**Kick-off: pneumatic knee exoskeleton for standing up**

Our rehabilitation laboratory studies how people with weak legs rise from a chair. It needs a pneumatic knee exoskeleton, one unit on each leg, that helps the knees to straighten. The laboratory's own workshop will build ten pairs a year for its trials and partner clinics.

**What it must do**
- Give 52 N m at each knee as the wearer leaves the seat, at 90° of bend. Help may fade as the wearer rises.
- Follow a rise in 2 s, and knee speeds up to 180°/s.
- Never hold the wearer back, whether they move ahead of the drive, sit down again or lose the supply.
- Allow at least 0 to 90° of bend, and no more than 3° past straight.
- Last 100,000 rises indoors, with sweat and daily wiping.

**What it must fit**
- Thighs about 160 mm across and calves about 110 mm, over trousers.
- Waist, feet and the inner sides of the knees stay free.
- Rigid parts reach at most 550 mm from the knee axis toward the hip and 270 mm toward the foot. They stand out at most 65 mm from the side of the thigh, so that the wearer fits between armrests.
- The pair weighs at most 2.1 kg as worn, without the tether.

**What it connects to**
- Our control cabinet has one air outlet for each leg, 0 to 6 bar, for 6 mm hose. Its stop button vents both.
- One 15-way D-sub connector supplies 5 V and takes signals back. The cabinet needs each knee's angle and the force of each drive.

**Cost**
Aim for €5,000 a pair in parts and workshop time, without the cabinet. Processes and suppliers are open.

---

**What a seated knee asks of the frame**

The hardest moment is leaving the seat: 52 N m with the knee bent square. If the limbs bear 161 mm above the knee axis and 154 mm below it, the thigh pushes with 52/0.161 = 323 N and the calf with 52/0.154 = 338 N. At a square knee each force also comes back along the other limb, so each cuff takes √(323² + 338²) = 468 N.

The units may sit only on the outer sides of the legs, so these forces act well beside the drive: 100 mm inside its plane at the thigh and 79 mm at the calf. Twist therefore shapes the frame as much as bending does.

**Air without a piston**

At 6 bar and a lever of 42 mm, a cylinder needs 1,238 N / 0.6 N/mm² = 2,060 mm², a bore of 51 mm. The next common bore is 63 mm, which with its walls fills the 65 mm beside the thigh. Its seals also drag when the wearer moves.

A pneumatic muscle of 20 mm bore pulls 1,500 N at 6 bar, swells only to 40 mm and has no sliding seal. It can't push, which suits a drive that must never hold the wearer back. I put a muscle with 324 mm of working length inside the thigh tube, whose bore is 47 mm.

**Why the lever is 42 mm**

The muscle shortens by 25% at most, or 81 mm, and its pull falls about evenly to nothing there. Stops at 0 and 105° leave room beyond the 90° in use. Over 105° a lever of more than 44 mm asks for too much stroke, and one under 40 mm gives less than 52 N m at 90°.

At 42 mm the stroke is 77 mm, or 23.8%. At 90° the muscle has shortened by 11 mm, so about 1,296 N remain, or 54 N m. At the rear stop full pressure would give 63 N m, so the controller must limit the torque to 52.

A crank of 51 mm would give similar torque, but its pin moves 20 mm sideways across the tube. A rope on a round drum stays on the tube's centre line, so it needs no roller. The rope is 3.2 mm stainless, 7 × 19, and breaks at 7.8 kN, over five times the muscle's full pull. The drum is 25 rope diameters across.

**When the wearer gets ahead**

If the wearer rises faster than the muscle shortens, the rope goes slack and could leave the drum. So the rope passes through an eye on the pulley and ends in a swaged ball that pulls on that eye. When the wearer leads, the eye slides along the rope and the ball stays behind in a closed tunnel. The pulley forms the tunnel's inner wall and roof, and a guard on the shank forms its floor and outer wall.

**A knee that hangs on one side**

A fork round the pulley would put another plate against the wearer's knee. I use a stub axle instead, 17 mm with a 12 mm bore. The pulley runs on it in two sealed ball bearings whose middles are 14.1 mm apart.

The calf's force acts 80.6 mm beyond the outer bearing, which loads the inner one with √(2.07² + 1.85²) = 2.8 kN. I give that place a 6903, rated 3.9 kN static, and the other a 6803. The axle's root sees 46 N m on a section modulus of 361 mm³, about 130 MPa, or 220 with a notch factor of 1.7. Hence 7075-T6, which yields at about 500, and a cove of 2 mm; its fatigue has still to be worked out.

Axle, arm, stop lug and a spigot for the thigh tube are milled as one yoke, so only the tube's glue joint lies between axle and tube.

**Carbon without moulds**

Laminated frames would be light, but left and right moulds for thigh and shank don't pay at ten pairs a year. Frames of sintered nylon alone would be too weak and soft. So stock carbon tubes, glued on milled knee pieces, carry the load, and sintered PA12 shells with walls of 0.8 mm give the outline.

- **Thigh tube**, 48 × 47. The twist of 323 N × 100 mm gives 32,300/(2 × 1,772 × 0.5) = 18 MPa of shear.
- **Shank tube**, 30 × 10 × 1, flat so that it lies close to the calf. The twist of 338 N × 63.5 mm gives about 41 MPa. A milled spar is glued 53 mm deep in it and meets the pulley on a pilot, a dowel and three M4 screws. At 24 mm radius the dowel can take the whole torque, 2.2 kN.
- **Cuffs**: a sintered lattice with a 0.25 mm carbon skin glued on each face, cut on the bias. A single nylon sheet of that weight would twist far more.

Milling asks for round inside corners. Sintering asks for openings to let the powder out, so the cells stay open until the skins go on.

**Ends of travel**

Two spokes of the pulley meet rubber pads inside the knee cup, where no finger reaches. After 0.6 mm of squeeze the spoke lands on metal at about 30 mm radius, so the knee passes its stop by about 1°.

**Holding the limbs**

Wide loop-fabric bands spread the force: 154 mm at the thigh and 116 mm at the calf. They run between cuff and tube. The 50 × 110 mm hook tape on each tail holds about 500 N in shear, against a pull of 338 N. Hooks peel far more easily, so a tail that snags on an armrest could open its band under pressure. Each band therefore carries a keeper, a closed loop of smooth webbing 50 mm wide. The tail is put through it and pressed down, and the keeper is then slid over the hooks, so that they can't lift. The buckles are milled from 7075 and hollowed underneath to save mass.

**Angle, force and tether**

A hollow-shaft potentiometer sits under the knee cover, turned by an acetal shaft through the axle. A load cell that travels with the rope would lengthen the moving end and flex its lead. I use a 2 kN through-hole cell in the tube's end cap instead: it carries the muscle's fixed end, and its lead stays still. Hose and leads are tied to a cleat on the thigh frame, which takes a tug on the tether.

**Assembly and service**

1. Glue the thigh tube on the yoke, skin the thigh cuff and slide it down the tube. Glue the knee frame over the yoke.
2. Press dowel and bearings into the pulley, and hold it on the axle with a circlip.
3. Slide in the muscle with cap, cell and rope. Lay the rope in the eye from the leg's side, with its ball behind.
4. Build the shank and screw it to the pulley, which shuts the rope in.
5. Take up the rope on the muscle's thread, 3 mm or 4° each way. Fit sensor, cover, pads and bands, each band with its keeper.

Three screws release the shank and so the rope's ball. One more frees the cap, and the muscle comes out with it.

**Check against the brief**

- **52 N m at 90°**: 54 worked, a thin margin; to be tested. If it falls short, the rear stop must move nearer to 90°. Help fades to an estimated 29 N m half risen and 3 at a straight knee.
- **2 s rise, 180°/s**: to be tested. The muscle's end must move at 132 mm/s, and the air flow for that has to be worked out.
- **Never holds back**: to be tested. The rope only pulls, and there are no gears and no brake, but the cabinet must vent the muscle as the wearer sits down or the supply fails.
- **0 to 90°, at most 3° past straight**: met, with 0 to 105° and about 1°.
- **100,000 rises, sweat and wiping**: to be tested. Yoke, spar and pulley are anodised, the rope is stainless and the bearings are sealed. The circlip and the blackened pulley and shaft screws can rust, and must become stainless. The thigh cuff's nylon is the weak spot, at an estimated 20 MPa in one corner, which must be thickened if its fatigue strength is lower.
- **Limb sizes, free waist, feet and inner knees**: met. The bands are drawn round thighs of 160 and 164 mm and calves of 118, front to back, and adjust. Only bands pass round the legs.
- **Reach**: met, about 499 of 550 mm toward the hip at the air fitting and 240 of 270 mm toward the foot at the buckle.
- **Standing out**: met, about 55 of 65 mm.
- **2.1 kg**: 1.62 kg, plus an estimated 0.29 kg for bands, keepers and buckles, gives 1.91 kg; to be weighed.
- **Air, connector and signals**: hoses and plug met, with 6 mm tube and 14 of the 15 ways. The force signal is open: the laboratory must tell us whether its cabinet has a strain amplifier for each load cell; if not, two must be added.
- **€5,000**: not costed; quotes and workshop hours must be added up before release. Stock carbon, sintered shells without tools, and a bought muscle serve it.

Limits and open points: at 63 N m the 6903 carries 3.4 kN of its 3.9. The stops are meant for the rated torque, 1.7 kN at 30 mm, for which the lug's 2.6 mm base has yet to be worked out, but not for the blow of an unworn shank that flies up at full pressure. So before each rise the cabinet's control fills the muscle slowly to 1 bar, which gives about 1,296 N / 6 × 42 mm = 9 N m. A bare shank lifts at less than 1 N m, so if the knee straightens by 5° meanwhile, the control vents the muscle and calls off the rise. During the rise it vents above 250°/s. The laboratory hasn't yet agreed to this control, which must be in its cabinet before release. When a band opens under pressure, venting comes too late, since 52 N m swings a bare shank of an estimated 0.3 kg up in about 0.02 s; so no muscle is filled until each keeper lies over its hooks. Control and keepers have to be tested. The glued joints rest on handbook strengths, so each leg is proof-loaded to 63 N m before anyone wears it.

design.py (build123d, millimetres) builds the pieces and their assembly, and ends with product, the parts list, where each made piece names the folder of its shop programs. Its other words: bodies: what moves as one, the first standing still; joins: how the copies of a body hold; joints: a tree, each at 0 in the pose drawn; flexible: thin and springy; stops: copies that meet at the end of a range; couples: gears, screws, belts and cables; springs: their two ends; cables: drawn only; order: each copy with the way it comes from, and how far; show: about six seconds of the product at work; stands: false if it is held, hung or bolted down; mounted: what a wall, door or bench holds; in_place: wound, tied or threaded where it sits; yearly: how many are made in a year; spec: the ratings, loads, sizes and flows of such a product; drives: what moves each axis. Part 1 of 3:

FILE: design.py
"""Carbon-frame pneumatic knee exoskeleton: two mirrored leg units, each with one muscle, one rope and one pulley.

A thigh's axes are u (X) from the knee toward the hip, v (Y) forward and w (Z) outward from the plane of the rope.
A shank's X runs from the knee toward the foot. Handed pieces are drawn for the left leg and mirrored for the right.
Each link is a carbon tube, glued on a milled knee piece, with a carbon-skinned cuff; sintered shells give it its outline.
"""

import functools
import math

from build123d import *


# Skeleton
THIGH_LEN = 468.6
SHANK_LEN = 238
ROPE_R = 42  # the rope's radius on the pulley, and the tube's lead over the knee axis
BEND_MAX = 105  # knee bend at the rear stop
KNEE_TORQUE = 52
ROPE_PULL = round(KNEE_TORQUE * 1000 / ROPE_R)
STROKE = math.radians(ROPE_R)  # muscle travel for each degree of the knee
BAND_NEAREST, LIMB_W = (161, 154), (-100, -79)  # thigh and calf press hardest on bands worn as near to the knee as this, and through their own centres
BAND_PULL = [round(KNEE_TORQUE * 1000 / x) for x in BAND_NEAREST]

# Sintered shells and glue
SHELL = 0.8
GLUE_GAP, PRINT_GAP, LEAD_IN = 0.1, 0.2, 0.5  # a side, on machined faces and on sintered ones
MILL_CORNERS = (5.2, 3.2)  # inside corners, for cutters of 10 and 6

# Thigh tube and spine
TUBE_D = 48
TUBE_BORE = 47
TUBE_START = 54
SPINE_BLEND = 6
CLEAT_AT, CLEAT_SIZE, CLEAT_BARB = (1.5, -5), (8, 3, 6), (2, 1.2)  # on the spine's end; hose and leads are tied to it
SEAM_U = 182  # only the spine's shell parts here; tube and cuff run through
SEAM_LAP, SEAM_ROOT = 12, 2
WRAP_U = (150, 220)
WRAP_T = 0.5
WRAP_TURN = 200
COLLAR_W = 19
COLLAR_T = 0.4

# Knee cup
CUP_R = 55
CUP_BORE_R = 49.5
CUP_IN, CUP_OUT = -9, 15
CHEEK_IN = 6.7
CHEEK_CUT_R, CHEEK_CUT_CORNER = 36, 5
RIM_ENDS = (197, 297)  # between them the cup is cut away
FENCE_START = 68  # from here to the rim's end an inner wall keeps a slack rope in its channel
CUP_EDGE_R, CUP_HEEL_R, CUP_TIP_R = 1.2, 10, 3
BROW, BROW_R = (37, 67), 15  # peak of the cup over the rope's way
BROW_END = (74, 60)  # where its slope would run into the tube
BROW_OUT, BROW_RIM = 12.5, 2.5  # the floor of the scoop that holds the two screws, and the rim in front of it
SCOOP_TIP, SCOOP_CORNER, SCOOP_COVE = 3.5, 7, 1.2
LIP_R, LIP_H, LIP_ANGLES = 27.8, 1.5, (200, 345)  # it centres the cover
BROW_SCREWS = {5: (38, 52.5), 3: (46.8, 33)}  # thread and place; they hold the cup on the yoke

# Knee yoke: one milled piece inside the cup, from the axle to the tube
YOKE_FACE, YOKE_FLOOR = 52, 53.5
SPIGOT_END, SPIGOT_STEP, SPIGOT_BORES, SPIGOT_CHAMFER = 74, 59, (44, 45.2), 0.3
ROPE_WAY_D, ROPE_WAY_LEN, ROPE_WAY_LEAD = 13.6, 28, 1  # the rope's terminal enters it
YOKE_HUB_R, YOKE_BOSS_D = 12, 6.5
YOKE_OUTLINE = ((5, -14), (YOKE_FACE, 8), (YOKE_FACE, 56.5), (35, 56.5), (27, 42), (-7, 15))
YOKE_COVE = 2  # at the axle's root, and wherever a wall crosses the arm
YOKE_DECK, DECK_R = 17, 25.5  # under the cover the arm is deeper
COVER_TAP_DEPTH = 7
BROW_THREAD, BROW_PLAY = 9, 0.1  # the brow's screws are tapped into its far side

# End stops: a lug on the yoke stands in the pulley's wide window, where no finger reaches
LUG_R, LUG_END, LUG_WALL, LUG_BASE = (18, 32.8), -0.7, 2.4, 2.6  # it ends short of the window's round corners
PAD_T, PAD_SIZE, PAD_CORNER, PAD_AT = 3, (10, 5), 1, (23, 2)
PAD_PROUD, PAD_ROOM, LAND_W = 0.6, 1.6, 2.8  # once a pad is squeezed so far, the spoke lands on the metal beside it

# Knee cover
COVER_R = 53
COVER_HUB_R = 29
COVER_ANGLES = (38, 185)
COVER_TOP, COVER_EDGE_R = 23, 2.5
COVER_WALL, COVER_POST_D = 1, 7
COVER_SCREW_R = 14
COVER_SCREW_ANGLES = (60, 180, 300)
LEAD_W = 18.6  # the sensor lead's height at the hub

CUFF_SKIN = 0.25
CUFF_RAIL, CUFF_RIB, CUFF_CELL = 3.5, 0.8, 15  # the lattice's edge and ribs, and a cell's greatest length
CUFF_LAND, CUFF_SILL = 11, 2.5  # the outer skin's ends are glued on closed lands, solid for so far
CUFF_WALL, CUFF_PLATE = 1.4, 2.2  # the roofs of lands and end blocks, and the blocks' cross walls
FOAM_T = 2
FOAM_MARGIN = 6

# Thigh cuff
THIGH_CUFF_U = (56, 305)
THIGH_CUFF_W = 100
THIGH_CUFF_R = 80
THIGH_CUFF_CROWN = -20
THIGH_CUFF_DEPTH, THIGH_CUFF_INNER_R, THIGH_CUFF_CELLS = 7.5, 100, 8
THIGH_CUFF_CORNERS = (15, 0)  # rear and front
THIGH_SLOT_U = (78, 287)  # the band's way under tube and spine; at each end a hollow saddle is glued on the tube
RIB_T = 5
HORN, HORN_R = (66, -33), 2.5  # the ribs' tips, in v and w
HORN_ROOT = (65, -17)  # from here a rib turns in to the tube, and doesn't run out in a feather
RIB_HEEL, RIB_TOP = -34, -6
THIGH_PAD_LEN, THIGH_PAD_U = 110, (126, 241)

# Shank link
PLATE_OUT, PLATE_IN = -10.5, -22
GUARD_R = 47.5
PLATE_HUB_R = 30
PLATE_ANGLES = (-123, 37)
PLATE_CORNER, NECK_R = 3, 10
SHROUD_ANGLES, SHROUD_T, SHROUD_PLAY = (-92, 119), 1, 0.2  # the outer wall of the tunnel in which the rope's ball runs
BEAM_W = 40
BEAM_OUT, BEAM_IN = -4, -20.5
BEAM_START, BEAM_RAMP, BEAM_CORNER, BEAM_END_R = 56.5, 11, 9, 2.5  # it rises on a ramp, which lifts a finger off the cup's rim
BRIDGE_W, BRIDGE_TOP, BRIDGE_RIB = 66, -12.5, 1.8  # the knee's bridge takes most of the twist
SHANK_CUFF_START = 62
SHANK_CUFF_W = 80
SHANK_CUFF_R = 70
SHANK_CUFF_CROWN = -23
SHANK_CUFF_DEPTH, SHANK_CUFF_INNER_R, SHANK_CUFF_CELLS = 6.5, 92, 7
SHANK_CUFF_CORNERS = (10, 10)
SHANK_SLOT_X = (86, 229)  # the band's way under the beam; at each end a hollow bridge is glued round the tube

# Shank spar and shank tube, inside the plate and the beam
SHANK_TUBE, SHANK_TUBE_WALL, SHANK_TUBE_CORNER = (30, 10), 1, 1.3
SHANK_TUBE_X = (33, SHANK_LEN - 2)
SPAR_RING_D, SPAR_PLAY, SPAR_FLOOR = 38, 0.04, 1
EAR_D, EAR_T = 9.8, 5.5
TONGUE_END, TONGUE_ROOT_R, FORK_START, FORK_W = 86, 0.5, 41, 24.5
TONGUE_COVE = 3  # at the root of its outer face, which is in tension; the tube stops on the shoulder at the leg's side
ABUTMENT_D, ABUTMENT_PLAY = 28, 0.2  # a step in the spar's bore shuts the 6903's outer ring in the pulley
SPAR_TONGUE_W, SPAR_TONGUE_T = (size - 2 * (SHANK_TUBE_WALL + GLUE_GAP) for size in SHANK_TUBE)
SHAFT_SEAT, SHAFT_SEAT_D, SHAFT_LEDGE = -19, 11, (1.8, 6, 2)  # the ledge keys the sensor shaft
DOWEL, DOWEL_GRIP, DOWEL_PLAY = (5, 14), 0.02, 0.02  # m6: pressed in the pulley, and sliding in the spar

# Rope and pulley; the pulley's angles count from the shank's line
ROPE_D = 3.2
DRUM_R, DRUM_START, DRUM_WALL = ROPE_R - ROPE_D / 2, -196, 2
TRACK_R, TRACK_WALL = 37.6, 1.2  # the tunnel's inner wall
PULLEY_FACE, ROOF, PULLEY_TOP = -6, 4.2, 5.1  # its flange is the tunnel's roof
EYE_ANGLES, EYE_R, EYE_W, EYE_CORNER, EYE_LEAD = (-88, -74), 46, 3.6, 1, 6  # the rope slides through the eye, and its ball pulls on it
BALL_SEAT_D, BALL_ANGLE = 8, -71.5
PILOT_COVE = 1.5  # the spokes' roots: at the pilot's shoulder and round the windows' floors
SPAR_CHAMFER = PILOT_COVE + 0.1  # the mouth of the spar's bore clears that cove
OUTLINE_CORNER, WINDOW_CORNER, WINDOW_DEPTH = 3.2, 2.7, PULLEY_TOP - PULLEY_FACE + PILOT_COVE + 0.3
PULLEY_HUB_R = 15
PILOT_D, PILOT_END = 34, -16
PULLEY_CHAMFER = 0.4
SPOKE_W, SPOKE_BOSS_D, DOWEL_SPOKE_W = 2.5, 7, 8  # the last spoke, whose root is in tension, is as wide as its boss
SPOKE_ANGLES = range(-4, -188, -61)  # the first and the last meet the stop pads
DOWEL_ANGLE = SPOKE_ANGLES[1]  # a dowel in this spoke takes the torque, and the others take a screw each
SCREW_ANGLES = [a for a in SPOKE_ANGLES if a != DOWEL_ANGLE]
PULLEY_SCREW_R, PULLEY_SCREW_SEAT = 24, PULLEY_FACE - EAR_T
FRONT_STOP, REAR_STOP = 180 + SPOKE_ANGLES[-1], 180 + BEND_MAX + SPOKE_ANGLES[0]  # where these two then lie in the cup
STOP_D, STOP_SHANK_D, STOP_LEN = 7.9, 4.8, 13.3  # shank ball MS20664C4, as swaged
TERMINAL_D, TERMINAL_LEN, TERMINAL_NOSE_D, TERMINAL_NOSE = 12.6, 31, 7.5, 7  # it screws on the muscle's stud, and holds a second ball
TERMINAL_CORE, TERMINAL_BORE, TERMINAL_TAP, TERMINAL_HOLE, DRILL_POINT = 8.8, 26.5, 22, 5, 118
TERMINAL_FLATS, TERMINAL_FLATS_LEN = 11, 8.5

# Axle and bearings
BEARING_BORE, SEAL_T = 17, 0.5
MAIN_BEARING, ROPE_BEARING = (30, 7, 3.2), (26, 5, 2.4)  # 6903 by the leg and 6803 under the rope: outside, width, ball
SEAT_GRIP, AXLE_SEAT_D = 0.02, 16.98  # N7 for the rings that turn, g6 for those that stand
LIP_D, LIP_T = 24, 1
BEARING_STOP = PULLEY_TOP - LIP_T
ROPE_BEARING_W = BEARING_STOP - ROPE_BEARING[1]
SPACER_PLAY = 0.1
SPACER_LEN = ROPE_BEARING_W - PILOT_END - MAIN_BEARING[1]
SPACER_DS = (19, 22.4)  # the outer spacer bridges the cove at the axle's root
AXLE_BORE = 12
AXLE_END = -18.8
AXLE_CHAMFER = 0.4
CIRCLIP_GROOVE_D, CIRCLIP_GROOVE_W, CIRCLIP_T = 16.2, 1.1, 1  # DIN 471, 17 x 1
CIRCLIP_LUG, CIRCLIP_BACK, CIRCLIP_GAP, CIRCLIP_HOLE = 3.8, 2.3, 3, 1.7

# Angle sensor
BOARD_D, BOARD_T, BOARD_HOLE, BOARD_SCREW_HOLE = 42, 1.2, 5, 3.6  # the board centres on the shaft before its screws are tight
BOARD_TOP = YOKE_DECK + BOARD_T
POT_SIZE = (12, 11, 2.1)
POT_ROTOR_D, POT_HOLE, POT_FLAT = 7, 4, 1.5
SOCKET_SIZE, SOCKET_X = (4.3, 5, 2.9), 17.5  # JST SH, three ways
SHAFT_D, SHAFT_LEN, SHAFT_TAP_DEPTH = 7, 40, 9
SHAFT_JOURNAL, JOURNAL_PLAY = (26, 29), 0.1
SHAFT_TIP_D, SHAFT_CHAMFER = 4.04, 0.3  # the slit tip is a little too large, and springs against the rotor's flat
SHAFT_FLAT, SHAFT_KEY, SHAFT_FLAT_LEN = 1.54, 2.7, 5
SHAFT_SLIT, SHAFT_SLIT_LEN, SHAFT_SLIT_X = 0.6, 6, -0.2
CORE_D, SHEATH_D = 0.9, 2.2
INLINE_AT, INLINE_WAY, INLINE_SIZE = (76, -15, 11), (1, -0.3, 0), (13, 7, 5)

# End cap: a ring that seats the load cell
CAP_FLANGE = 3
CAP_SPIGOT, CAP_LANDS, CAP_SEAT, CAP_SEAT_D, CAP_BORE = 7.5, 4.5, 4.5, 44.1, 40
TUBE_END = THIGH_LEN - CAP_FLANGE
CAP_SCREW_DROP = 5
CAP_CHAMFER = 0.5
CAP_GAP_W, CAP_GAP_ARC, CAP_GAP_ANGLES = 6, 76, (60, 180, 300)  # its spigot is cut down to three lands

CELL_D, CELL_HUB_D, CELL_H, CELL_WEB, CELL_RELIEF = 44, 27, 6, 0.5, 0.3
CELL_U = THIGH_LEN - CAP_SEAT
LEAD_D, OUTLET_R, BOOT_D, BOOT_LEN = 1.5, 18.5, 3.6, 7
OUTLET_U = THIGH_LEN - CELL_RELIEF + BOOT_LEN
GROMMET_D, GROMMET_COLLAR, GROMMET_BEAD = 4, (5, 1.2), (5, 1.6)

# Muscle DMSP-20 with one axial port, 403 between its shoulders, and its guide
MUSCLE_LEN, MUSCLE_BORE, MUSCLE_WALL = 324, 20, 1.8
MUSCLE_SWELL = 32  # it swells from 24 to 40 as it shortens
MUSCLE_END_LEN, MUSCLE_THREAD_LEN, STUD_LEN = 39.5, 18, 20
MUSCLE_SLEEVE_D, MUSCLE_HEX, MUSCLE_HEX_LEN, MUSCLE_WAY = 34, 27, 7.5, 12
MUSCLE_THREAD, MUSCLE_PITCH = 20, 1.5  # M20 x 1.5
NUT_HEX, NUT_H, TAKE_UP = 24, 4, 3  # the cell is turned on this thread to set the rope's length, by so much each way, and the nut locks it
STUD_THREAD, STUD_PITCH = 10, 1.25  # M10 x 1.25
PORT_THREAD, PORT_PITCH, PORT_DEPTH = 13.16, 1.337, 10  # G1/4
MUSCLE_SEAT = CELL_U - TAKE_UP
FOOT_SEAT = MUSCLE_SEAT - MUSCLE_LEN - 2 * MUSCLE_END_LEN  # vented, at the deepest bend
GUIDE_D, GUIDE_W, GUIDE_LEN = 46.2, 2, 14  # its flange runs in the tube, and stays short of the yoke's spigot
GUIDE_BORE, GUIDE_HUB_D, GUIDE_LIP = 33.9, 36.4, (32, 1.2)  # it is pressed on the foot's sleeve, up to its lip
GUIDE_SEAT = FOOT_SEAT + MUSCLE_HEX_LEN
FITTING_LT, FITTING_HEX, FITTING_SEAT_H, FITTING_D, FITTING_H, FITTING_COLLAR = 7, 16, 4, 11.8, 14, 2.5
HOSE_D, UNION_LEN, UNION_DEPTH = 6, 35, 16

# Bands and buckles
BAND_T = 0.5
HOOK_T, HOOK_W, HOOK_LEN = 0.8, 50, 110  # hook tape, as it lies pressed into the loops; 55 cm2 hold about 500 N in shear
KEEPER_T = 0.5  # it goes round band and tail, and keeps the hooks from peeling
FOLD_R, FOLD_LIFT = 9, 2
THIGH_BAND_W, THIGH_SCREW_PITCH = 154, 68
SHANK_BAND_W, SHANK_SCREW_PITCH = 116, 43
TONGUE_W, TONGUE_LEN, TAIL_LEN = 46, 88, 92
BUCKLE_T, BUCKLE_END, BUCKLE_EDGE_R = 3.5, 12, 1
BUCKLE_CORNER, BUCKLE_BEVEL = 15, 10  # the thigh buckle's ends are round, and the shank buckle's bevelled
CLAMP_W, SLOT_W, BAR_W = 15, 6, 14
FOLD_REACH = 27  # from the bar's nose
BUCKLE_SKIN, BUCKLE_RAIL, BUCKLE_BOSS_D, BUCKLE_ROOT_R, BUCKLE_POCKET_R = 0.8, 1.4, 8.4, 10, 2.7  # its underside is milled out
STRIP_W, STRIP_T, STRIP_CHAMFER = 8, 2, 0.6  # the band's fixed end is folded round this strip and sewn to itself
HEM_START, HEM_LEN, HEM_R, HEM_GAP = 10, 20, 2, 0.05  # three rows of stitching cross the hem
PEG_D, PEG_H, PEG_HOLE, PEG_PLAY = 6, 2.5, 6.5, 0.1  # the strip's pegs go through the band and seat in the buckle

# Tether: where it hangs and where its plugs lie
BUNDLE_AT, BUNDLE_D, BUNDLE_TOP = (-334, -8), 13.5, 600
BYPASS_AT, BYPASS_WAY = (272, -130, -40), (0.1, -0.8, -0.6)  # the left unit's hose and leads hang clear of its buckle
STRAP_Z, STRAP_SIZE = 408, (28, 18)
TAPE_Z, TAPE_SIZE = (514, 446, 352), (15, 10)
HOSE_RUN, HOSE_TAPE_U = (-13, -11), (530, 425)  # v and w of the hose behind the tube
CELL_PLUG_AT = (486, -7.5, -11)
SLACK_LOOP = (((399, -18, -5), (0, -1, 0)), ((394, -44, -6), (-1, 0, 0)), ((387, -18, -5), (0, 1, 0)), ((374, -8, -8), (-1, 0, 0)))  # the white lead's spare length: places and ways
TIE_AT, TIE_D, TIE_W, TIE_T, TIE_HEAD = (308, -1.9, -5), 11.5, 2.5, 1, (3.6, 5, 4.7)
PLUG_AT, PLUG_HEADING = (-540, -95), 35

M3, M3_CORE, TAP_ROOM = 3, 2.5, 1.5  # a blind hole is drilled so much deeper than it is tapped
M4, M4_PITCH = 4, 0.7
CLEAR = {3: 3.4, 4: 4.5, 5: 5.5}
BUTTON_HEAD = {3: (5.7, 1.65, 2), 4: (7.6, 2.2, 2.5), 5: (9.5, 2.75, 3)}  # ISO 7380: across, high, key
FLANGED_SCREW, SCREW_FLANGE = (M4, 6), (9.4, 0.8)  # ISO 7380-2
SUNK_HEAD = {3: (6.72, 2), 4: (8.96, 2.5)}  # ISO 10642: across, key
SUNK_WAY = 9.2  # the head of an M4 passes it
UP = (Align.CENTER, Align.CENTER, Align.MIN)
DOWN = (Align.CENTER, Align.CENTER, Align.MAX)


def polar(r, angle, centre=(0, 0)):
    return (centre[0] + r * math.cos(math.radians(angle)), centre[1] + r * math.sin(math.radians(angle)))


def level(w):
    return Plane.XY.offset(w)


def across(u):
    """The section plane at u, with v and w for its axes."""
    return Plane.YZ.offset(u)


def disc(r, centre=(0, 0)):
    with BuildSketch(mode=Mode.PRIVATE) as shape:
        with Locations(centre):
            Circle(r)
    return shape.sketch


def sector(r, first, last):
    with BuildSketch(mode=Mode.PRIVATE) as shape:
        with BuildLine():
            CenterArc((0, 0), r, first, last - first)
            Polyline(polar(r, last), (0, 0), polar(r, first))
        make_face()
    return shape.sketch


def near(vertices, *points):
    return [min(vertices, key=lambda v: math.dist((v.X, v.Y), p)) for p in points]


def coved(outline, r):
    """An outline as a cutter leaves it, with round inside corners; r is negative for a pocket."""
    return offset(offset(outline, r, mode=Mode.PRIVATE), -r, mode=Mode.PRIVATE)


def turned(outline):
    """A solid of revolution about Z from its (radius, z) corners."""
    with BuildPart() as part:
        with BuildSketch(Plane.XZ):
            Polygon(*outline, align=None)
        revolve(axis=Axis.Z)
    return part.part


def ring(outside, inside, length):
    with BuildPart() as part:
        with BuildSketch():
            Circle(outside / 2)
            Circle(inside / 2, mode=Mode.SUBTRACT)
        extrude(amount=length)
    return part.part


def other_hand(piece):
    with BuildPart() as part:
        add(mirror(piece, Plane.XY, mode=Mode.PRIVATE))
    return part.part


# ---------------------------------------------------------------- thigh

class Cuff:
    """A curved sandwich along X, thickest at its crown. slot: where its outer skin lies; corners: the radii on its -Y and +Y sides; cells: how many lie abreast."""

    def __init__(self, span, slot, width, radius, crown, depth, inner_radius, corners, cells):
        self.span, self.slot, self.width, self.radius, self.crown, self.inner_radius, self.corners, self.abreast = span, slot, width, radius, crown, inner_radius, corners, cells
        self.centre, self.inner_centre = (0, crown - radius), (0, crown - depth - inner_radius)
        self.pitch = (width - 2 * CUFF_RAIL + CUFF_RIB) / cells

    def disc(self, depth):
        """In section, all that lies so far under its outer face."""
        return disc(self.radius - depth, self.centre)

    def inner_disc(self, depth):
        return disc(self.inner_radius + depth, self.inner_centre)

    def inside(self, y):
        """In section, a point within its outer wall."""
        return (y, self.centre[1] + math.sqrt((self.radius - CUFF_WALL) ** 2 - y ** 2))

    def block(self, section, span, margin=0):
        """A section along a span, inside the cuff's outline."""
        with BuildPart(mode=Mode.PRIVATE) as block:
            with BuildSketch(across(span[0])):
                add(section)
            extrude(amount=span[1] - span[0])
            with BuildSketch(level(self.crown - self.radius / 2)) as plan:
                with Locations((sum(self.span) / 2, 0)):
                    Rectangle(self.span[1] - self.span[0], self.width - 2 * margin)
                for side, corner in zip((-1, 1), self.corners):
                    if corner:
                        fillet([v for v in plan.vertices() if abs(v.Y - side * (self.width / 2 - margin)) < 0.01], corner + margin)
            extrude(amount=self.radius, mode=Mode.INTERSECT)
        return block.part

    def cells(self, span, roof, rib):
        """A row of cells, open toward the leg, that stay under a roof."""
        with BuildSketch(mode=Mode.PRIVATE) as row:
            with Locations((0, self.crown)), GridLocations(self.pitch, 0, self.abreast, 1):
                Rectangle(self.pitch - rib, self.radius)
            add(roof, mode=Mode.INTERSECT)
        return self.block(row.sketch, span, CUFF_RAIL)

    def lattice(self):
        first, last = self.slot[0] + CUFF_LAND, self.slot[1] - CUFF_LAND
        rows = math.ceil((last - first) / CUFF_CELL)
        step = (last - first) / rows
        with BuildPart(mode=Mode.PRIVATE) as core:
            add(self.block(self.disc(CUFF_SKIN) - self.inner_disc(CUFF_SKIN), self.span))
            with BuildSketch(level(self.crown)):
                with Locations(((first + last) / 2, 0)), GridLocations(step, self.pitch, rows, self.abreast):
                    Rectangle(step - CUFF_RIB, self.pitch - CUFF_RIB)
            extrude(amount=-self.radius / 2, mode=Mode.SUBTRACT)
            for span in ((self.slot[0] + CUFF_SILL, first - CUFF_RIB / 2), (last + CUFF_RIB / 2, self.slot[1] - CUFF_SILL)):
                add(self.cells(span, self.disc(CUFF_SKIN + CUFF_WALL), CUFF_RIB), mode=Mode.SUBTRACT)
        return core.part

    def end_cells(self, section, ribs):
        """The hollows of the blocks at its two ends, which have this section, and ribs so thick."""
        roof = offset(section + self.disc(CUFF_SKIN), -CUFF_WALL, mode=Mode.PRIVATE)
        return [self.cells((first + CUFF_PLATE, last - CUFF_PLATE), roof, rib) for (first, last), rib in zip(self.ends(), ribs)]

    def ends(self):
        return [(self.span[0], self.slot[0]), (self.slot[1], self.span[1])]


THIGH_CUFF = Cuff(THIGH_CUFF_U, THIGH_SLOT_U, THIGH_CUFF_W, THIGH_CUFF_R, THIGH_CUFF_CROWN, THIGH_CUFF_DEPTH, THIGH_CUFF_INNER_R, THIGH_CUFF_CORNERS, THIGH_CUFF_CELLS)
SHANK_CUFF = Cuff((SHANK_CUFF_START, SHANK_LEN), SHANK_SLOT_X, SHANK_CUFF_W, SHANK_CUFF_R, SHANK_CUFF_CROWN, SHANK_CUFF_DEPTH, SHANK_CUFF_INNER_R, SHANK_CUFF_CORNERS, SHANK_CUFF_CELLS)
SHELL_IN, SCOOP_IN = CUP_OUT - SHELL, BROW_OUT - SHELL  # the cup's skin lies on the yoke at these two heights
SCOOP_END = YOKE_FACE - PRINT_GAP - SHELL
SPIGOT_D = TUBE_BORE - 2 * GLUE_GAP


def tube_section(more=0):
    return disc(TUBE_D / 2 + more, (ROPE_R, 0))


def spine_section(inset):
    with BuildSketch(mode=Mode.PRIVATE) as section:
        with Locations((inset, (CUP_IN + CUP_OUT) / 2)):
            Rectangle(ROPE_R - inset, CUP_OUT - CUP_IN - 2 * inset, align=(Align.MIN, Align.CENTER))
        chamfer(near(section.vertices(), (0, CUP_OUT)), LEAD_IN)
    return section.sketch


def cup_outline(inset=0):
    """Cup, brow and spine, seen from the side."""
    brow_foot = polar(CUP_R, math.degrees(math.atan2(BROW[1], BROW[0]) + math.acos(CUP_R / math.hypot(*BROW))))
    with BuildSketch(mode=Mode.PRIVATE) as outline:
        with BuildLine():
            ThreePointArc(brow_foot, (-CUP_R, 0), (CUP_R, 0))
            Polyline((CUP_R, 0), (THIGH_CUFF_U[1], 0), (THIGH_CUFF_U[1], ROPE_R), (BROW_END[0], ROPE_R), BROW_END, BROW, brow_foot)
        make_face()
        fillet(near(outline.vertices(), BROW), BROW_R)
        fillet(near(outline.vertices(), (CUP_R, 0)), CUP_HEEL_R)
        if inset:
            offset(amount=-inset)
    return outline.sketch


def scoop_plan(more=0):
    """Between the cover and the tube's end, before the rim is taken off it."""
    angle = math.degrees(math.acos((SCOOP_END - SCOOP_TIP) / (COVER_R + SCOOP_TIP)))
    tip, end = polar(COVER_R + SCOOP_TIP, angle), SCOOP_END + more
    with BuildSketch(mode=Mode.PRIVATE) as plan:
        with BuildLine():
            CenterArc((0, 0), COVER_R - more, angle, 90 - angle)
            Polyline((0, COVER_R - more), (0, 2 * ROPE_R), (end, 2 * ROPE_R), (end, tip[1]))
            CenterArc(tip, SCOOP_TIP + more, 180 + angle, 180 - angle)
        make_face()
    return plan.sketch


def scoop(more):
    with BuildPart(mode=Mode.PRIVATE) as hollow:
        with BuildSketch(level(BROW_OUT - min(more, SHELL))):
            add(scoop_plan(more))
        extrude(amount=TUBE_D)
        fillet(hollow.faces().sort_by(Axis.Z)[0].edges(), min(SCOOP_COVE + more, YOKE_COVE))
    return hollow.part


def stop_sides():
    """The front and the rear stop: the angle of the spoke that meets it, and the side on which the lug stands."""
    return ((FRONT_STOP, -90), (REAR_STOP, 90))


def pad_planes():
    """The faces of the two stop pads."""
    return [Plane((*polar(SPOKE_BOSS_D / 2, angle + side, polar(PAD_AT[0], angle)), PAD_AT[1]), x_dir=(*polar(1, angle), 0), z_dir=(*polar(1, angle + side), 0)) for angle, side in stop_sides()]


def lug_plan(inset=0):
    """Each end of the lug has a seat for its pad, and outside that a land."""
    with BuildSketch(mode=Mode.PRIVATE) as plan:
        add(sector(LUG_R[1] - inset, REAR_STOP, FRONT_STOP + 360))
        for angle, _ in stop_sides():
            Rectangle(2 * CUP_R, SPOKE_BOSS_D + 2 * (PAD_T + inset if inset else PAD_PROUD), rotation=angle, mode=Mode.SUBTRACT)
            if not inset:
                RectangleRounded(2 * (LUG_R[1] - LAND_W), SPOKE_BOSS_D + 2 * PAD_T, PAD_ROOM, rotation=angle, mode=Mode.SUBTRACT)
        if inset:
            fillet(plan.vertices().filter_by(lambda v: math.hypot(v.X, v.Y) > LUG_R[0]), MILL_CORNERS[1])
    return plan.sketch


@functools.cache
def yoke_plans():
    """The yoke's outlines: its arm, and the arm with the lug's base."""
    large = MILL_CORNERS[0]
    with BuildSketch(mode=Mode.PRIVATE) as outline:
        Polygon(*YOKE_OUTLINE, align=None)
        fillet(near(outline.vertices(), YOKE_OUTLINE[3], YOKE_OUTLINE[4]), large)
        with Locations(YOKE_OUTLINE[2]):  # a cove runs into the spigot's flange
            Rectangle(large, large, align=(Align.MAX, Align.MIN))
            with Locations((-large, large)):
                Circle(large, mode=Mode.SUBTRACT)
        Circle(YOKE_HUB_R)
        with Locations(*(polar(COVER_SCREW_R, a) for a in COVER_SCREW_ANGLES)):
            Circle(YOKE_BOSS_D / 2)
    arm = coved(outline.sketch, large)
    with BuildSketch(mode=Mode.PRIVATE) as base:
        add(sector(LUG_R[1], REAR_STOP, FRONT_STOP + 390))
        Rectangle(2 * CUP_R, SPOKE_BOSS_D + 2 * PAD_PROUD, rotation=REAR_STOP, mode=Mode.SUBTRACT)
        add(outline.sketch)
    return arm, coved(base.sketch, large)


@functools.cache
def make_left_knee_yoke():
    (arm, base), seat, spigot = yoke_plans(), AXLE_SEAT_D / 2, SPIGOT_D / 2
    root, mouth = (d / 2 for d in SPIGOT_BORES)
    with BuildPart() as yoke:
        for plan, low, high in ((arm, CUP_IN, YOKE_DECK), (base, CHEEK_IN, CHEEK_IN + LUG_BASE)):
            with BuildSketch(level(low)):
                add(plan)
            extrude(amount=high - low)
        add(scoop(SHELL + PRINT_GAP), mode=Mode.SUBTRACT)
        with BuildSketch(Plane.XZ) as room:  # room for the pulley, and for the cup's skin
            Polygon((0, CHEEK_IN), (CUP_BORE_R, CHEEK_IN), (CUP_BORE_R, CUP_IN), (0, CUP_IN), align=None)
            Polygon((DECK_R, SHELL_IN), (2 * ROPE_R, SHELL_IN), (2 * ROPE_R, YOKE_DECK), (DECK_R, YOKE_DECK), align=None)
            fillet(near(room.vertices(), (CUP_BORE_R, CHEEK_IN), (DECK_R, SHELL_IN)), YOKE_COVE)
        revolve(axis=Axis.Z, mode=Mode.SUBTRACT)
        with BuildSketch(level(LUG_END)):
            add(lug_plan())
            add(lug_plan(LUG_WALL), mode=Mode.SUBTRACT)
            Circle(LUG_R[0], mode=Mode.SUBTRACT)
        extrude(amount=CHEEK_IN - LUG_END)
        with BuildSketch(Plane.XZ) as axle:
            Polygon((0, CHEEK_IN + 1), (YOKE_HUB_R - 1, CHEEK_IN + 1), (YOKE_HUB_R - 1, CHEEK_IN), (seat, CHEEK_IN), (seat, AXLE_END), (0, AXLE_END), align=None)
            chamfer(near(axle.vertices(), (seat, AXLE_END)), AXLE_CHAMFER)
            fillet(near(axle.vertices(), (seat, CHEEK_IN)), YOKE_COVE)
            with Locations((CIRCLIP_GROOVE_D / 2, PILOT_END)):
                Rectangle(2, CIRCLIP_GROOVE_W, align=(Align.MIN, Align.MAX), mode=Mode.SUBTRACT)
        revolve(axis=Axis.Z)
        with BuildSketch(Plane.XY.shift_origin((0, ROPE_R, 0))) as socket:  # flange, and the spigot that is glued in the tube
            Polygon((YOKE_FACE, 0), (YOKE_FACE, TUBE_D / 2), (TUBE_START, TUBE_D / 2), (TUBE_START, spigot), (SPIGOT_END, spigot), (SPIGOT_END, mouth), (SPIGOT_STEP, mouth),
                    (SPIGOT_STEP - mouth + root, root), (YOKE_FLOOR, root), (YOKE_FLOOR, 0), align=None)
            chamfer(near(socket.vertices(), (SPIGOT_END, spigot), (SPIGOT_END, mouth)), SPIGOT_CHAMFER)
        revolve(axis=Axis((0, ROPE_R, 0), (1, 0, 0)))
        with Locations(Plane((YOKE_FLOOR, ROPE_R, 0), z_dir=(1, 0, 0))):
            CounterSinkHole(ROPE_WAY_D / 2, ROPE_WAY_D / 2 + ROPE_WAY_LEAD, ROPE_WAY_LEN, 90)
        with Locations((0, 0, YOKE_DECK)):
            CounterSinkHole(AXLE_BORE / 2, AXLE_BORE / 2 + AXLE_CHAMFER, YOKE_DECK - AXLE_END, 90)
            with Locations(*(polar(COVER_SCREW_R, a) for a in COVER_SCREW_ANGLES)):
                CounterBoreHole(M3_CORE / 2, M3 / 2, COVER_TAP_DEPTH, COVER_TAP_DEPTH + TAP_ROOM)
        for size, at in BROW_SCREWS.items():
            with Locations((*at, SCOOP_IN)):
                CounterBoreHole(size / 2, size / 2 + BROW_PLAY, SCOOP_IN - CUP_IN - BROW_THREAD, SCOOP_IN - CUP_IN)
    return yoke.part


def make_right_knee_yoke():
    return other_hand(make_left_knee_yoke())


@functools.cache
def thigh_shell():
    """Cup and spine as one thin shell, before it is parted at the seam."""
    arm, spine_end = yoke_plans()[0], THIGH_CUFF_U[1]
    with BuildSketch(mode=Mode.PRIVATE) as cut:
        add(sector(CUP_R + CHEEK_CUT_CORNER, *RIM_ENDS))
        Circle(CHEEK_CUT_R, mode=Mode.SUBTRACT)
        fillet(near(cut.vertices(), *(polar(CHEEK_CUT_R, a) for a in RIM_ENDS)), CHEEK_CUT_CORNER)
    with BuildPart() as pocket:
        with BuildSketch(level(BROW_OUT)) as plan:
            Rectangle(SCOOP_END, 2 * ROPE_R, align=Align.MIN)
            add(cup_outline(BROW_RIM), mode=Mode.INTERSECT)
            fillet(near(plan.vertices(), (SCOOP_END, BROW[1])), SCOOP_CORNER)
        extrude(amount=CUP_OUT - BROW_OUT)
        add(scoop(0), mode=Mode.INTERSECT)
    with BuildPart() as room:
        with BuildSketch(level(CUP_IN + SHELL)):
            add(cup_outline(SHELL))
            add(offset(cut.sketch, SHELL, mode=Mode.PRIVATE), mode=Mode.SUBTRACT)
        extrude(amount=SHELL_IN - CUP_IN - SHELL)
        chamfer(room.edges().filter_by(Axis.Z, reverse=True), CUP_EDGE_R - SHELL)
        add(scoop(SHELL), mode=Mode.SUBTRACT)
    with BuildPart() as shell:
        with BuildSketch(level(CUP_IN)):
            add(cup_outline())
        extrude(amount=CUP_OUT - CUP_IN)
        fillet(shell.edges().filter_by(Axis.Z, reverse=True), CUP_EDGE_R)
        with BuildSketch(level(CUP_IN)):
            add(cut.sketch)
        extrude(amount=CUP_OUT - CUP_IN, mode=Mode.SUBTRACT)
        add([room.part, pocket.part], mode=Mode.SUBTRACT)
        with BuildSketch(level(CUP_IN)):  # the fence round the rope's channel
            add(sector(CUP_BORE_R + SHELL, FENCE_START, RIM_ENDS[0]))
            Circle(CUP_BORE_R, mode=Mode.SUBTRACT)
        extrude(amount=PULLEY_TOP - CUP_IN)
        with BuildSketch(across(THIGH_CUFF_U[0] - PRINT_GAP)):  # a bulkhead between cup and spine
            with Locations((-CUP_HEEL_R / 2, CUP_IN)):
                Rectangle(ROPE_R, CUP_OUT - CUP_IN, align=Align.MIN)
        add(extrude(amount=-SHELL, mode=Mode.PRIVATE) & room.part)
        with BuildSketch(across(YOKE_FACE)) as blend:  # the spine blends into the tube
            with Locations((SPINE_BLEND, SHELL_IN)):
                Rectangle(ROPE_R - SPINE_BLEND, SHELL, align=Align.MIN)
            add(tube_section())
            fillet(near(blend.vertices(), (ROPE_R / 2, CUP_OUT + SPINE_BLEND)), SPINE_BLEND)
        extrude(amount=spine_end - CUP_EDGE_R - YOKE_FACE)
        with BuildSketch(across(YOKE_FACE - PRINT_GAP)):
            add(tube_section(PRINT_GAP))
        extrude(amount=spine_end, mode=Mode.SUBTRACT)
        with BuildSketch(level(CUP_IN)):  # room for the pulley, and the way down over the yoke
            add(coved(disc(CUP_BORE_R) + offset(arm, PRINT_GAP, mode=Mode.PRIVATE), CUP_TIP_R))
        extrude(amount=CHEEK_IN - CUP_IN, mode=Mode.SUBTRACT)
        with BuildSketch(level(CUP_OUT)):
            add(sector(LIP_R, *LIP_ANGLES))
            Circle(LIP_R - SHELL, mode=Mode.SUBTRACT)
        extrude(amount=LIP_H)
        with BuildSketch(level(SHELL_IN)):  # windows under the cover
            add(offset(arm, PRINT_GAP, mode=Mode.PRIVATE) & disc(DECK_R + YOKE_COVE))
            add(cover_outline(2 * COVER_WALL) & sector(CUP_R, FENCE_START, COVER_ANGLES[1] - 10))
        extrude(amount=SHELL, mode=Mode.SUBTRACT)
        for size, at in BROW_SCREWS.items():
            with Locations((*at, BROW_OUT)):
                Hole(CLEAR[size] / 2, SHELL)
    return shell.part


@functools.cache
def make_left_knee_frame():
    """It comes down over the yoke, and beside the tube, from the outer side."""
    whole, tube_rear = thigh_shell(), ROPE_R - TUBE_D / 2 - PRINT_GAP
    with BuildPart() as frame:
        add(whole)
        split(bisect_by=across(SEAM_U), keep=Keep.BOTTOM)
        with Locations((YOKE_FACE - PRINT_GAP, tube_rear, 0)):
            Box(SEAM_U, TUBE_D + 2 * PRINT_GAP, TUBE_D, align=(Align.MIN, Align.MIN, Align.MAX), mode=Mode.SUBTRACT)
        with Locations((YOKE_FACE - PRINT_GAP, ROPE_R, 0)):  # the brow ends square at the yoke's flange, and not in a feather
            Box(TUBE_D, TUBE_D, TUBE_D, align=(Align.MIN, Align.MIN, Align.CENTER), mode=Mode.SUBTRACT)
        with BuildSketch(across(THIGH_CUFF_U[0] - PRINT_GAP)):  # notches for the hip frame's saddle and lap
            Polygon(THIGH_CUFF.inside(RIB_HEEL), (ROPE_R, THIGH_CUFF_CROWN), (ROPE_R, RIB_TOP), (SHELL + PRINT_GAP, RIB_TOP), align=None)
            offset(amount=PRINT_GAP, kind=Kind.INTERSECTION)
        extrude(amount=THIGH_SLOT_U[0] - THIGH_CUFF_U[0] + 2 * PRINT_GAP, mode=Mode.SUBTRACT)
        with Locations((SEAM_U - SEAM_LAP - PRINT_GAP, SHELL, RIB_TOP)):
            Box(2 * SEAM_LAP, ROPE_R, TUBE_D, align=(Align.MIN, Align.MIN, Align.MAX), mode=Mode.SUBTRACT)
    return frame.part


@functools.cache
def make_left_hip_frame():
    """The whole cuff, its two saddles, and the spine's upper half."""
    whole, core, cuff_end = thigh_shell(), THIGH_CUFF.lattice(), THIGH_CUFF_U[1]
    inside, limb = SHELL + PRINT_GAP, THIGH_CUFF.disc(CUFF_SKIN + CUFF_WALL)
    heel, toe = THIGH_CUFF.inside(RIB_HEEL), THIGH_CUFF.inside(THIGH_CUFF_W / 2)
    with BuildSketch(mode=Mode.PRIVATE) as saddle:
        Polygon(heel, toe, (toe[0], RIB_TOP), (inside, RIB_TOP), align=None)
        add(spine_section(inside))
        add(tube_section(PRINT_GAP), mode=Mode.SUBTRACT)
    with BuildSketch(mode=Mode.PRIVATE) as rib:
        Polygon(heel, toe, HORN, HORN_ROOT, (ROPE_R, RIB_TOP), (inside, RIB_TOP), align=None)
        fillet(near(rib.vertices(), HORN, HORN_ROOT), HORN_R)
        add(tube_section(PRINT_GAP), mode=Mode.SUBTRACT)
    hollows = THIGH_CUFF.end_cells(saddle.sketch, (CUFF_RIB, CUFF_RIB))
    with BuildPart() as frame:
        add(whole)
        split(bisect_by=across(SEAM_U), keep=Keep.TOP)
        for first, last, outside in ((SEAM_U - SEAM_LAP, SEAM_U, inside), (SEAM_U, SEAM_U + SEAM_ROOT, SHELL / 2), (THIGH_SLOT_U[1], cuff_end - SHELL, SHELL / 2)):  # the lap under the knee frame; it is fast to the spine, like the saddle
            with BuildSketch(across(first)):
                add(spine_section(outside))
                add([spine_section(inside + SHELL), tube_section(PRINT_GAP)], mode=Mode.SUBTRACT)
            extrude(amount=last - first)
        add(core)
        for first, last in THIGH_CUFF.ends():
            with BuildSketch(across(first)):
                add(saddle.sketch - limb)
            extrude(amount=last - first)
        for first in (THIGH_CUFF_U[0], cuff_end - RIB_T):
            with BuildSketch(across(first)):
                add(rib.sketch - limb)
            extrude(amount=RIB_T)
        add(hollows, mode=Mode.SUBTRACT)
        with Locations((cuff_end, *CLEAT_AT)):
            Box(*CLEAT_SIZE, align=(Align.MIN, Align.CENTER, Align.CENTER))
            with Locations((CLEAT_SIZE[0], 0, 0)):
                Box(CLEAT_BARB[0], CLEAT_SIZE[1] + CLEAT_BARB[1], CLEAT_SIZE[2] + 2 * CLEAT_BARB[1], align=(Align.MAX, Align.CENTER, Align.CENTER))
        with Locations(Plane((THIGH_CUFF_U[0], ROPE_R, 0), z_dir=(1, 0, 0))):  # lead-in for the tube
            Cone(TUBE_D / 2 + PRINT_GAP + LEAD_IN, TUBE_D / 2 + PRINT_GAP, LEAD_IN, align=UP, mode=Mode.SUBTRACT)
    return frame.part


def make_right_knee_frame():
    return other_hand(make_left_knee_frame())


def make_right_hip_frame():
    return other_hand(make_left_hip_frame())


def cover_outline(inset):
    with BuildSketch(mode=Mode.PRIVATE) as outline:
        add(sector(COVER_R, *COVER_ANGLES))
        Circle(COVER_HUB_R)
        fillet(near(outline.vertices(), *(polar(COVER_HUB_R, a) for a in COVER_ANGLES)), 4)
        fillet(near(outline.vertices(), *(polar(COVER_R, a) for a in COVER_ANGLES)), 3.5)
        if inset:
            offset(amount=-inset)
    return outline.sketch


@functools.cache
def make_left_knee_cover():
    inside = COVER_TOP - COVER_WALL
    with BuildPart() as room:
        with BuildSketch(level(CUP_OUT)):
            add(cover_outline(COVER_WALL))
        extrude(amount=inside - CUP_OUT)
        fillet(room.faces().sort_by(Axis.Z)[-1].edges(), COVER_EDGE_R - COVER_WALL)
    with BuildPart() as cover:
        with BuildSketch(level(CUP_OUT)):
            add(cover_outline(0))
        extrude(amount=COVER_TOP - CUP_OUT)
        fillet(cover.faces().sort_by(Axis.Z)[-1].edges(), COVER_EDGE_R)
        add(room.part, mode=Mode.SUBTRACT)
        with Locations(*((*polar(COVER_SCREW_R, a), BOARD_TOP) for a in COVER_SCREW_ANGLES)):
            Cylinder(COVER_POST_D / 2, inside - BOARD_TOP, align=UP)
            Cylinder(CLEAR[3] / 2, COVER_TOP, align=UP, mode=Mode.SUBTRACT)
        with BuildSketch(across(LIP_R - 2)):  # notch for the sensor lead's grommet
            with Locations((0, CUP_OUT)):
                SlotCenterToCenter(2 * (LEAD_W - CUP_OUT), GROMMET_D, rotation=90)
        extrude(amount=6, mode=Mode.SUBTRACT)
    return cover.part


def make_right_knee_cover():
    return other_hand(make_left_knee_cover())


def make_stop_pad():
    with BuildPart() as pad:
        with BuildSketch():
            RectangleRounded(*PAD_SIZE, PAD_CORNER)
        extrude(amount=PAD_T)
    return pad.part


def make_collar():
    return ring(TUBE_D + 2 * COLLAR_T, TUBE_D, COLLAR_W)


# ---------------------------------------------------------------- shank

SPAR_IN = PLATE_IN + SHELL
SHANK_TUBE_W = (BEAM_IN + PLATE_OUT) / 2
ABUTMENT_W = PILOT_END - ABUTMENT_PLAY


def beam_section(inset=0):
    with BuildSketch(mode=Mode.PRIVATE) as section:
        with Locations((0, (BEAM_OUT + BEAM_IN) / 2)):
            Rectangle(BEAM_W - 2 * inset, BEAM_OUT - BEAM_IN - 2 * inset)
        fillet(section.vertices().group_by(Axis.Y)[-1], BEAM_CORNER - inset)
    return section.sketch


def shank_tube_section(more=0):
    with BuildSketch(mode=Mode.PRIVATE) as section:
        with Locations((0, SHANK_TUBE_W)):
            RectangleRounded(*(size + 2 * more for size in SHANK_TUBE), SHANK_TUBE_CORNER + more)
    return section.sketch

def plate_outline(inset=0):
    with BuildSketch(mode=Mode.PRIVATE) as plate:
        add(sector(CUP_R, *PLATE_ANGLES))
        Circle(PLATE_HUB_R)
        Rectangle(SHANK_CUFF_START + 1 + inset, BEAM_W, align=(Align.MIN, Align.CENTER))
        fillet(near(plate.vertices(), *(polar(PLATE_HUB_R, a) for a in PLATE_ANGLES), (CUP_R - 4, BEAM_W / 2), (CUP_R - 4, -BEAM_W / 2)), NECK_R)
        fillet(near(plate.vertices(), *(polar(CUP_R, a) for a in PLATE_ANGLES)), PLATE_CORNER)
        if inset:
            offset(amount=-inset)
    return plate.sketch


@functools.cache
def spar_plans():
    """The spar's outlines: its ring and neck; these with the ears; and the forked tongue."""
    half, root = SPAR_TONGUE_W / 2, SHANK_TUBE_X[0]
    shoulder = polar(SPAR_RING_D / 2, 80)
    with BuildSketch(mode=Mode.PRIVATE) as neck:
        Circle(SPAR_RING_D / 2)
        Polygon((shoulder[0], -shoulder[1]), (root, -half), (root, half), shoulder, align=None)
    with BuildSketch(mode=Mode.PRIVATE) as ears:
        add(neck.sketch)
        for angle in SPOKE_ANGLES:
            SlotCenterPoint(polar(PULLEY_SCREW_R / 2, angle), polar(PULLEY_SCREW_R, angle), EAR_D)
    with BuildSketch(mode=Mode.PRIVATE) as tongue:
        with Locations((root, 0)):
            Rectangle(TONGUE_END - root, 2 * half, align=(Align.MIN, Align.CENTER))
        chamfer(tongue.vertices().group_by(Axis.X)[-1], LEAD_IN)
        Polygon((FORK_START, -MILL_CORNERS[1]), (TONGUE_END, -FORK_W / 2), (TONGUE_END, FORK_W / 2), (FORK_START, MILL_CORNERS[1]), align=None, mode=Mode.SUBTRACT)
        fillet([v for v in tongue.vertices() if abs(v.X - FORK_START) < 0.01], MILL_CORNERS[1])
    return neck.sketch, coved(ears.sketch, MILL_CORNERS[1]), tongue.sketch


@functools.cache
def make_left_shank_spar():
    (neck, ears, tongue), bore = spar_plans(), (PILOT_D + SPAR_PLAY) / 2
    with BuildPart() as blade:
        with BuildSketch(level(SHANK_TUBE_W)):
            add(tongue)
        extrude(amount=SPAR_TONGUE_T / 2 + TONGUE_ROOT_R, both=True)
        with BuildSketch(Plane.XZ):
            with Locations((SHANK_TUBE_X[0], SHANK_TUBE_W)), GridLocations(0, SPAR_TONGUE_T + BEAM_W, 1, 2):
                RectangleRounded(TONGUE_END, BEAM_W, TONGUE_ROOT_R, align=(Align.MIN, Align.CENTER))
        extrude(amount=BEAM_W, both=True, mode=Mode.SUBTRACT)
    with BuildPart() as spar:
        with BuildSketch(level(SPAR_IN)):
            add(neck)
        extrude(amount=PULLEY_FACE - SPAR_IN)
        with BuildSketch(level(PULLEY_FACE)):
            add(ears)
        extrude(amount=-EAR_T)
        add(blade.part)
        with BuildSketch(Plane.XZ):
            with Locations((SHANK_TUBE_X[0] - TONGUE_COVE, SHANK_TUBE_W + SPAR_TONGUE_T / 2)):
                RectangleRounded(TONGUE_END, BEAM_W, TONGUE_COVE, align=Align.MIN)
        extrude(amount=BEAM_W, both=True, mode=Mode.SUBTRACT)
        with Locations((0, 0, PULLEY_FACE)):
            CounterSinkHole(bore, bore + SPAR_CHAMFER, PULLEY_FACE - ABUTMENT_W, 90)
            Hole(ABUTMENT_D / 2, PULLEY_FACE - SPAR_IN - SPAR_FLOOR)
            with Locations(polar(PULLEY_SCREW_R, DOWEL_ANGLE)):
                Hole((DOWEL[0] + DOWEL_PLAY) / 2, EAR_T)
        with Locations((0, 0, SPAR_IN)):
            Cylinder(SHAFT_SEAT_D / 2, SHAFT_SEAT - SPAR_IN, align=UP)
        with Locations((SHAFT_KEY + SPAR_PLAY, 0, SHAFT_SEAT)):
            Box(*SHAFT_LEDGE, align=(Align.MIN, Align.CENTER, Align.MIN))
        with Locations(*(Plane((*polar(PULLEY_SCREW_R, a), PULLEY_SCREW_SEAT), z_dir=(0, 0, -1)) for a in SCREW_ANGLES)):
            CounterSinkHole(CLEAR[4] / 2, SUNK_HEAD[4][0] / 2, EAR_T, 90)
            Cylinder(SUNK_WAY / 2, PULLEY_SCREW_SEAT - SPAR_IN, align=UP, mode=Mode.SUBTRACT)
        with Locations(Plane((0, 0, SPAR_IN), z_dir=(0, 0, -1))):
            CounterSinkHole(CLEAR[3] / 2, SUNK_HEAD[3][0] / 2, SHAFT_SEAT - SPAR_IN, 90)
    return spar.part


def make_right_shank_spar():
    return other_hand(make_left_shank_spar())


@functools.cache
def shank_shell():
    """Plate and beam as one thin shell, before the guard is parted from it."""
    outside, room = plate_outline(), plate_outline(SHELL)
    bodies = []
    for inset, plan in ((0, outside), (SHELL, room)):
        with BuildPart() as body:
            with BuildSketch(across(BEAM_START - BEAM_RAMP)):
                add(beam_section(inset))
            extrude(amount=SHANK_LEN - inset - BEAM_START + BEAM_RAMP)
            fillet([e for e in body.faces().sort_by(Axis.X)[-1].edges() if e.center().Z > BEAM_IN + 2 * SHELL], BEAM_END_R - inset)
            with Locations((0, 0, PLATE_OUT - inset)):  # the beam passes outside the cup's rim
                Cone(BEAM_START + inset / 2, BEAM_START + inset / 2 + 2 * BEAM_RAMP, 2 * (BEAM_OUT - PLATE_OUT), align=UP, mode=Mode.SUBTRACT)
            with BuildSketch(level(PLATE_IN + inset)):
                add(plan)
            extrude(amount=PLATE_OUT - PLATE_IN - 2 * inset)
            with BuildSketch(level(PLATE_IN + inset)):
                add(plan)
                Circle(GUARD_R - inset, mode=Mode.INTERSECT)
            extrude(amount=PULLEY_FACE - PLATE_IN - 2 * inset)
        bodies.append(body.part)
    with BuildPart() as shell:
        add(bodies[0])
        add(bodies[1], mode=Mode.SUBTRACT)
    return shell.part


@functools.cache
def make_left_pulley_guard():
    """The plate's walls, and the disc that closes the cup; it comes down over the spar."""
    whole, ears = shank_shell(), spar_plans()[1]
    with BuildPart() as guard:
        add(whole)
        with Locations((0, 0, SPAR_IN)):
            Cylinder(BEAM_START - PRINT_GAP, CUP_R, align=UP, mode=Mode.INTERSECT)
        with Locations((0, 0, PLATE_OUT + PRINT_GAP)):
            with Locations((GUARD_R - 2 * BEAM_RAMP, 0)):
                Box(CUP_R, SHANK_TUBE[0] + 2 * PRINT_GAP, CUP_R, align=(Align.MIN, Align.CENTER, Align.MAX), mode=Mode.SUBTRACT)
        with BuildSketch(level(PULLEY_FACE)):  # the disc is the floor of the rope's channel
            Circle(GUARD_R)
        extrude(amount=-SHELL)
        with BuildSketch(level(PULLEY_FACE)):
            add(offset(ears, PRINT_GAP, mode=Mode.PRIVATE))
        extrude(amount=PLATE_IN - PULLEY_FACE, mode=Mode.SUBTRACT)
        with BuildSketch(level(PULLEY_FACE)):
            add(sector(GUARD_R, *SHROUD_ANGLES))
            Circle(GUARD_R - SHROUD_T, mode=Mode.SUBTRACT)
        extrude(amount=ROOF - SHROUD_PLAY - PULLEY_FACE)
        with BuildSketch(level(PULLEY_FACE)):  # a tongue closes the pulley's eye
            add(sector(DRUM_R + EYE_W - PRINT_GAP, *EYE_ANGLES))
            Circle(DRUM_R + PRINT_GAP, mode=Mode.SUBTRACT)
        extrude(amount=-EYE_W / 2 - PULLEY_FACE)
        with Locations((*polar(ROPE_R, BALL_ANGLE), 0)):
            Sphere(BALL_SEAT_D / 2 + SHROUD_PLAY, mode=Mode.SUBTRACT)
    return guard.part


def make_right_pulley_guard():
    return other_hand(make_left_pulley_guard())


@functools.cache
def make_left_shank_link():
    """The plate's floor, the beam and the cuff; it slides onto the tube from the foot."""
    whole, core = shank_shell(), SHANK_CUFF.lattice()
    (foot, low), side = SHANK_CUFF.inside(BRIDGE_W / 2), (BEAM_W - SHELL) / 2
    with BuildSketch(mode=Mode.PRIVATE) as bridge:
        Polygon((-foot, low), (foot, low), (side, BRIDGE_TOP), (-side, BRIDGE_TOP), align=None)
        add(shank_tube_section(PRINT_GAP + CUFF_WALL))
    hollows = SHANK_CUFF.end_cells(bridge.sketch - shank_tube_section(PRINT_GAP), (BRIDGE_RIB, CUFF_RIB))
    with BuildPart() as link:
        add(whole)
        with Locations((0, 0, SPAR_IN)):
            Cylinder(BEAM_START, CUP_R, align=UP, mode=Mode.SUBTRACT)
        add(core)
        for first, last in SHANK_CUFF.ends():
            with BuildSketch(across(first)):
                add(bridge.sketch - SHANK_CUFF.disc(CUFF_SKIN + CUFF_WALL))
            extrude(amount=last - first)
        add(hollows, mode=Mode.SUBTRACT)
        with BuildSketch(across(SHANK_TUBE_X[0])):
            add(shank_tube_section(PRINT_GAP))
        extrude(amount=SHANK_TUBE_X[1] - SHANK_TUBE_X[0], mode=Mode.SUBTRACT)
        for first, _ in SHANK_CUFF.ends():  # lead-ins for the tube
            with BuildSketch(across(first)):
                add(shank_tube_section(PRINT_GAP + LEAD_IN))
            extrude(amount=LEAD_IN, taper=45, mode=Mode.SUBTRACT)
        with Locations((0, 0, SPAR_IN)):  # the ways to the screws
            Hole(SUNK_HEAD[3][0] / 2 + PRINT_GAP, SHELL)
            with Locations(*(polar(PULLEY_SCREW_R, a) for a in SCREW_ANGLES)):
                Hole(SUNK_WAY / 2 + PRINT_GAP, SHELL)
    return link.part


def make_right_shank_link():
    return other_hand(make_left_shank_link())


# ---------------------------------------------------------------- drive

def pulley_window(k):
    """The window after a spoke; the last is the wide one, in which the yoke's lug stands."""
    wide = k == len(SPOKE_ANGLES) - 1
    first, last = (SPOKE_ANGLES[0], SPOKE_ANGLES[k] + 360) if wide else (SPOKE_ANGLES[k + 1], SPOKE_ANGLES[k])
    with BuildSketch(mode=Mode.PRIVATE) as window:
        add(sector(DRUM_R - DRUM_WALL if last < EYE_ANGLES[0] else TRACK_R - TRACK_WALL, first, last))
        Circle(PULLEY_HUB_R, mode=Mode.SUBTRACT)
        for angle in (first, last):
            width = SPOKE_BOSS_D if wide or angle == SPOKE_ANGLES[-1] else DOWEL_SPOKE_W if angle == DOWEL_ANGLE else SPOKE_W
            Rectangle(GUARD_R, width, rotation=angle, align=(Align.MIN, Align.CENTER), mode=Mode.SUBTRACT)
            if width < SPOKE_BOSS_D:
                with Locations(polar(PULLEY_SCREW_R, angle)):
                    Circle(SPOKE_BOSS_D / 2, mode=Mode.SUBTRACT)
        fillet(window.vertices(), WINDOW_CORNER)
    return window.sketch


def pulley_rim():
    """The drum, the eye's block, and the track on which the ball runs when the wearer leads the muscle."""
    with BuildSketch(mode=Mode.PRIVATE) as rim:
        Circle(TRACK_R)
        add(sector(DRUM_R, DRUM_START, EYE_ANGLES[0]))
        Polygon((0, 0), polar(TRACK_R, DRUM_START - math.degrees(math.acos(TRACK_R / DRUM_R))), polar(DRUM_R, DRUM_START), align=None)
        add(sector(EYE_R, *EYE_ANGLES))
        fillet(near(rim.vertices(), *(polar(EYE_R, a) for a in EYE_ANGLES)), EYE_CORNER)
        fillet(near(rim.vertices(), polar(TRACK_R, EYE_ANGLES[1]), polar(DRUM_R, EYE_ANGLES[0])), OUTLINE_CORNER)
    return rim.sketch


@functools.cache
def make_left_pulley():
    small, large, pilot = (ROPE_BEARING[0] - SEAT_GRIP) / 2, (MAIN_BEARING[0] - SEAT_GRIP) / 2, PILOT_D / 2
    shoulder = PILOT_END + MAIN_BEARING[1]
    with BuildPart() as windows:
        with BuildSketch(level(PULLEY_TOP)):
            for k in range(len(SPOKE_ANGLES)):
                add(pulley_window(k))
        extrude(amount=-WINDOW_DEPTH)
        fillet(windows.edges().group_by(Axis.Z)[0], PILOT_COVE)
    with BuildPart() as pulley:
        with BuildSketch(Plane.XZ) as section:
            Polygon((LIP_D / 2, PULLEY_TOP), (GUARD_R, PULLEY_TOP), (GUARD_R, PULLEY_FACE), (pilot, PULLEY_FACE), (pilot, PILOT_END), (large, PILOT_END), (large, shoulder), (small, shoulder),
                    (small, BEARING_STOP), (LIP_D / 2, BEARING_STOP), align=None)
            chamfer(near(section.vertices(), (pilot, PILOT_END), (large, PILOT_END), (small, shoulder)), PULLEY_CHAMFER)
            fillet(near(section.vertices(), (pilot, PULLEY_FACE)), PILOT_COVE)
        revolve(axis=Axis.Z)
        with BuildSketch(level(ROOF)):
            Circle(GUARD_R)
            add(pulley_rim(), mode=Mode.SUBTRACT)
        extrude(amount=PULLEY_FACE - ROOF, mode=Mode.SUBTRACT)
        with BuildSketch(level(EYE_W / 2)):  # the eye is open toward the leg, so that the rope is laid in
            add(sector(DRUM_R + EYE_W, EYE_ANGLES[0] - EYE_LEAD, BALL_ANGLE))
            Circle(DRUM_R, mode=Mode.SUBTRACT)
        extrude(amount=PULLEY_FACE - EYE_W / 2, mode=Mode.SUBTRACT)
        with Locations(polar(ROPE_R, BALL_ANGLE)):
            Sphere(BALL_SEAT_D / 2, mode=Mode.SUBTRACT)
            Cylinder(BALL_SEAT_D / 2, -PULLEY_FACE, align=DOWN, mode=Mode.SUBTRACT)
        add(windows.part, mode=Mode.SUBTRACT)
        with BuildSketch(level(PULLEY_TOP)):
            for angle in SPOKE_ANGLES:
                with Locations(polar(PULLEY_SCREW_R, angle)):
                    Circle((DOWEL[0] - DOWEL_GRIP if angle == DOWEL_ANGLE else M4) / 2)
        extrude(amount=-WINDOW_DEPTH, mode=Mode.SUBTRACT)
    return pulley.part


def make_right_pulley():
    return other_hand(make_left_pulley())


def make_inner_spacer():
    return ring(SPACER_DS[0], BEARING_BORE + SPACER_PLAY, SPACER_LEN)
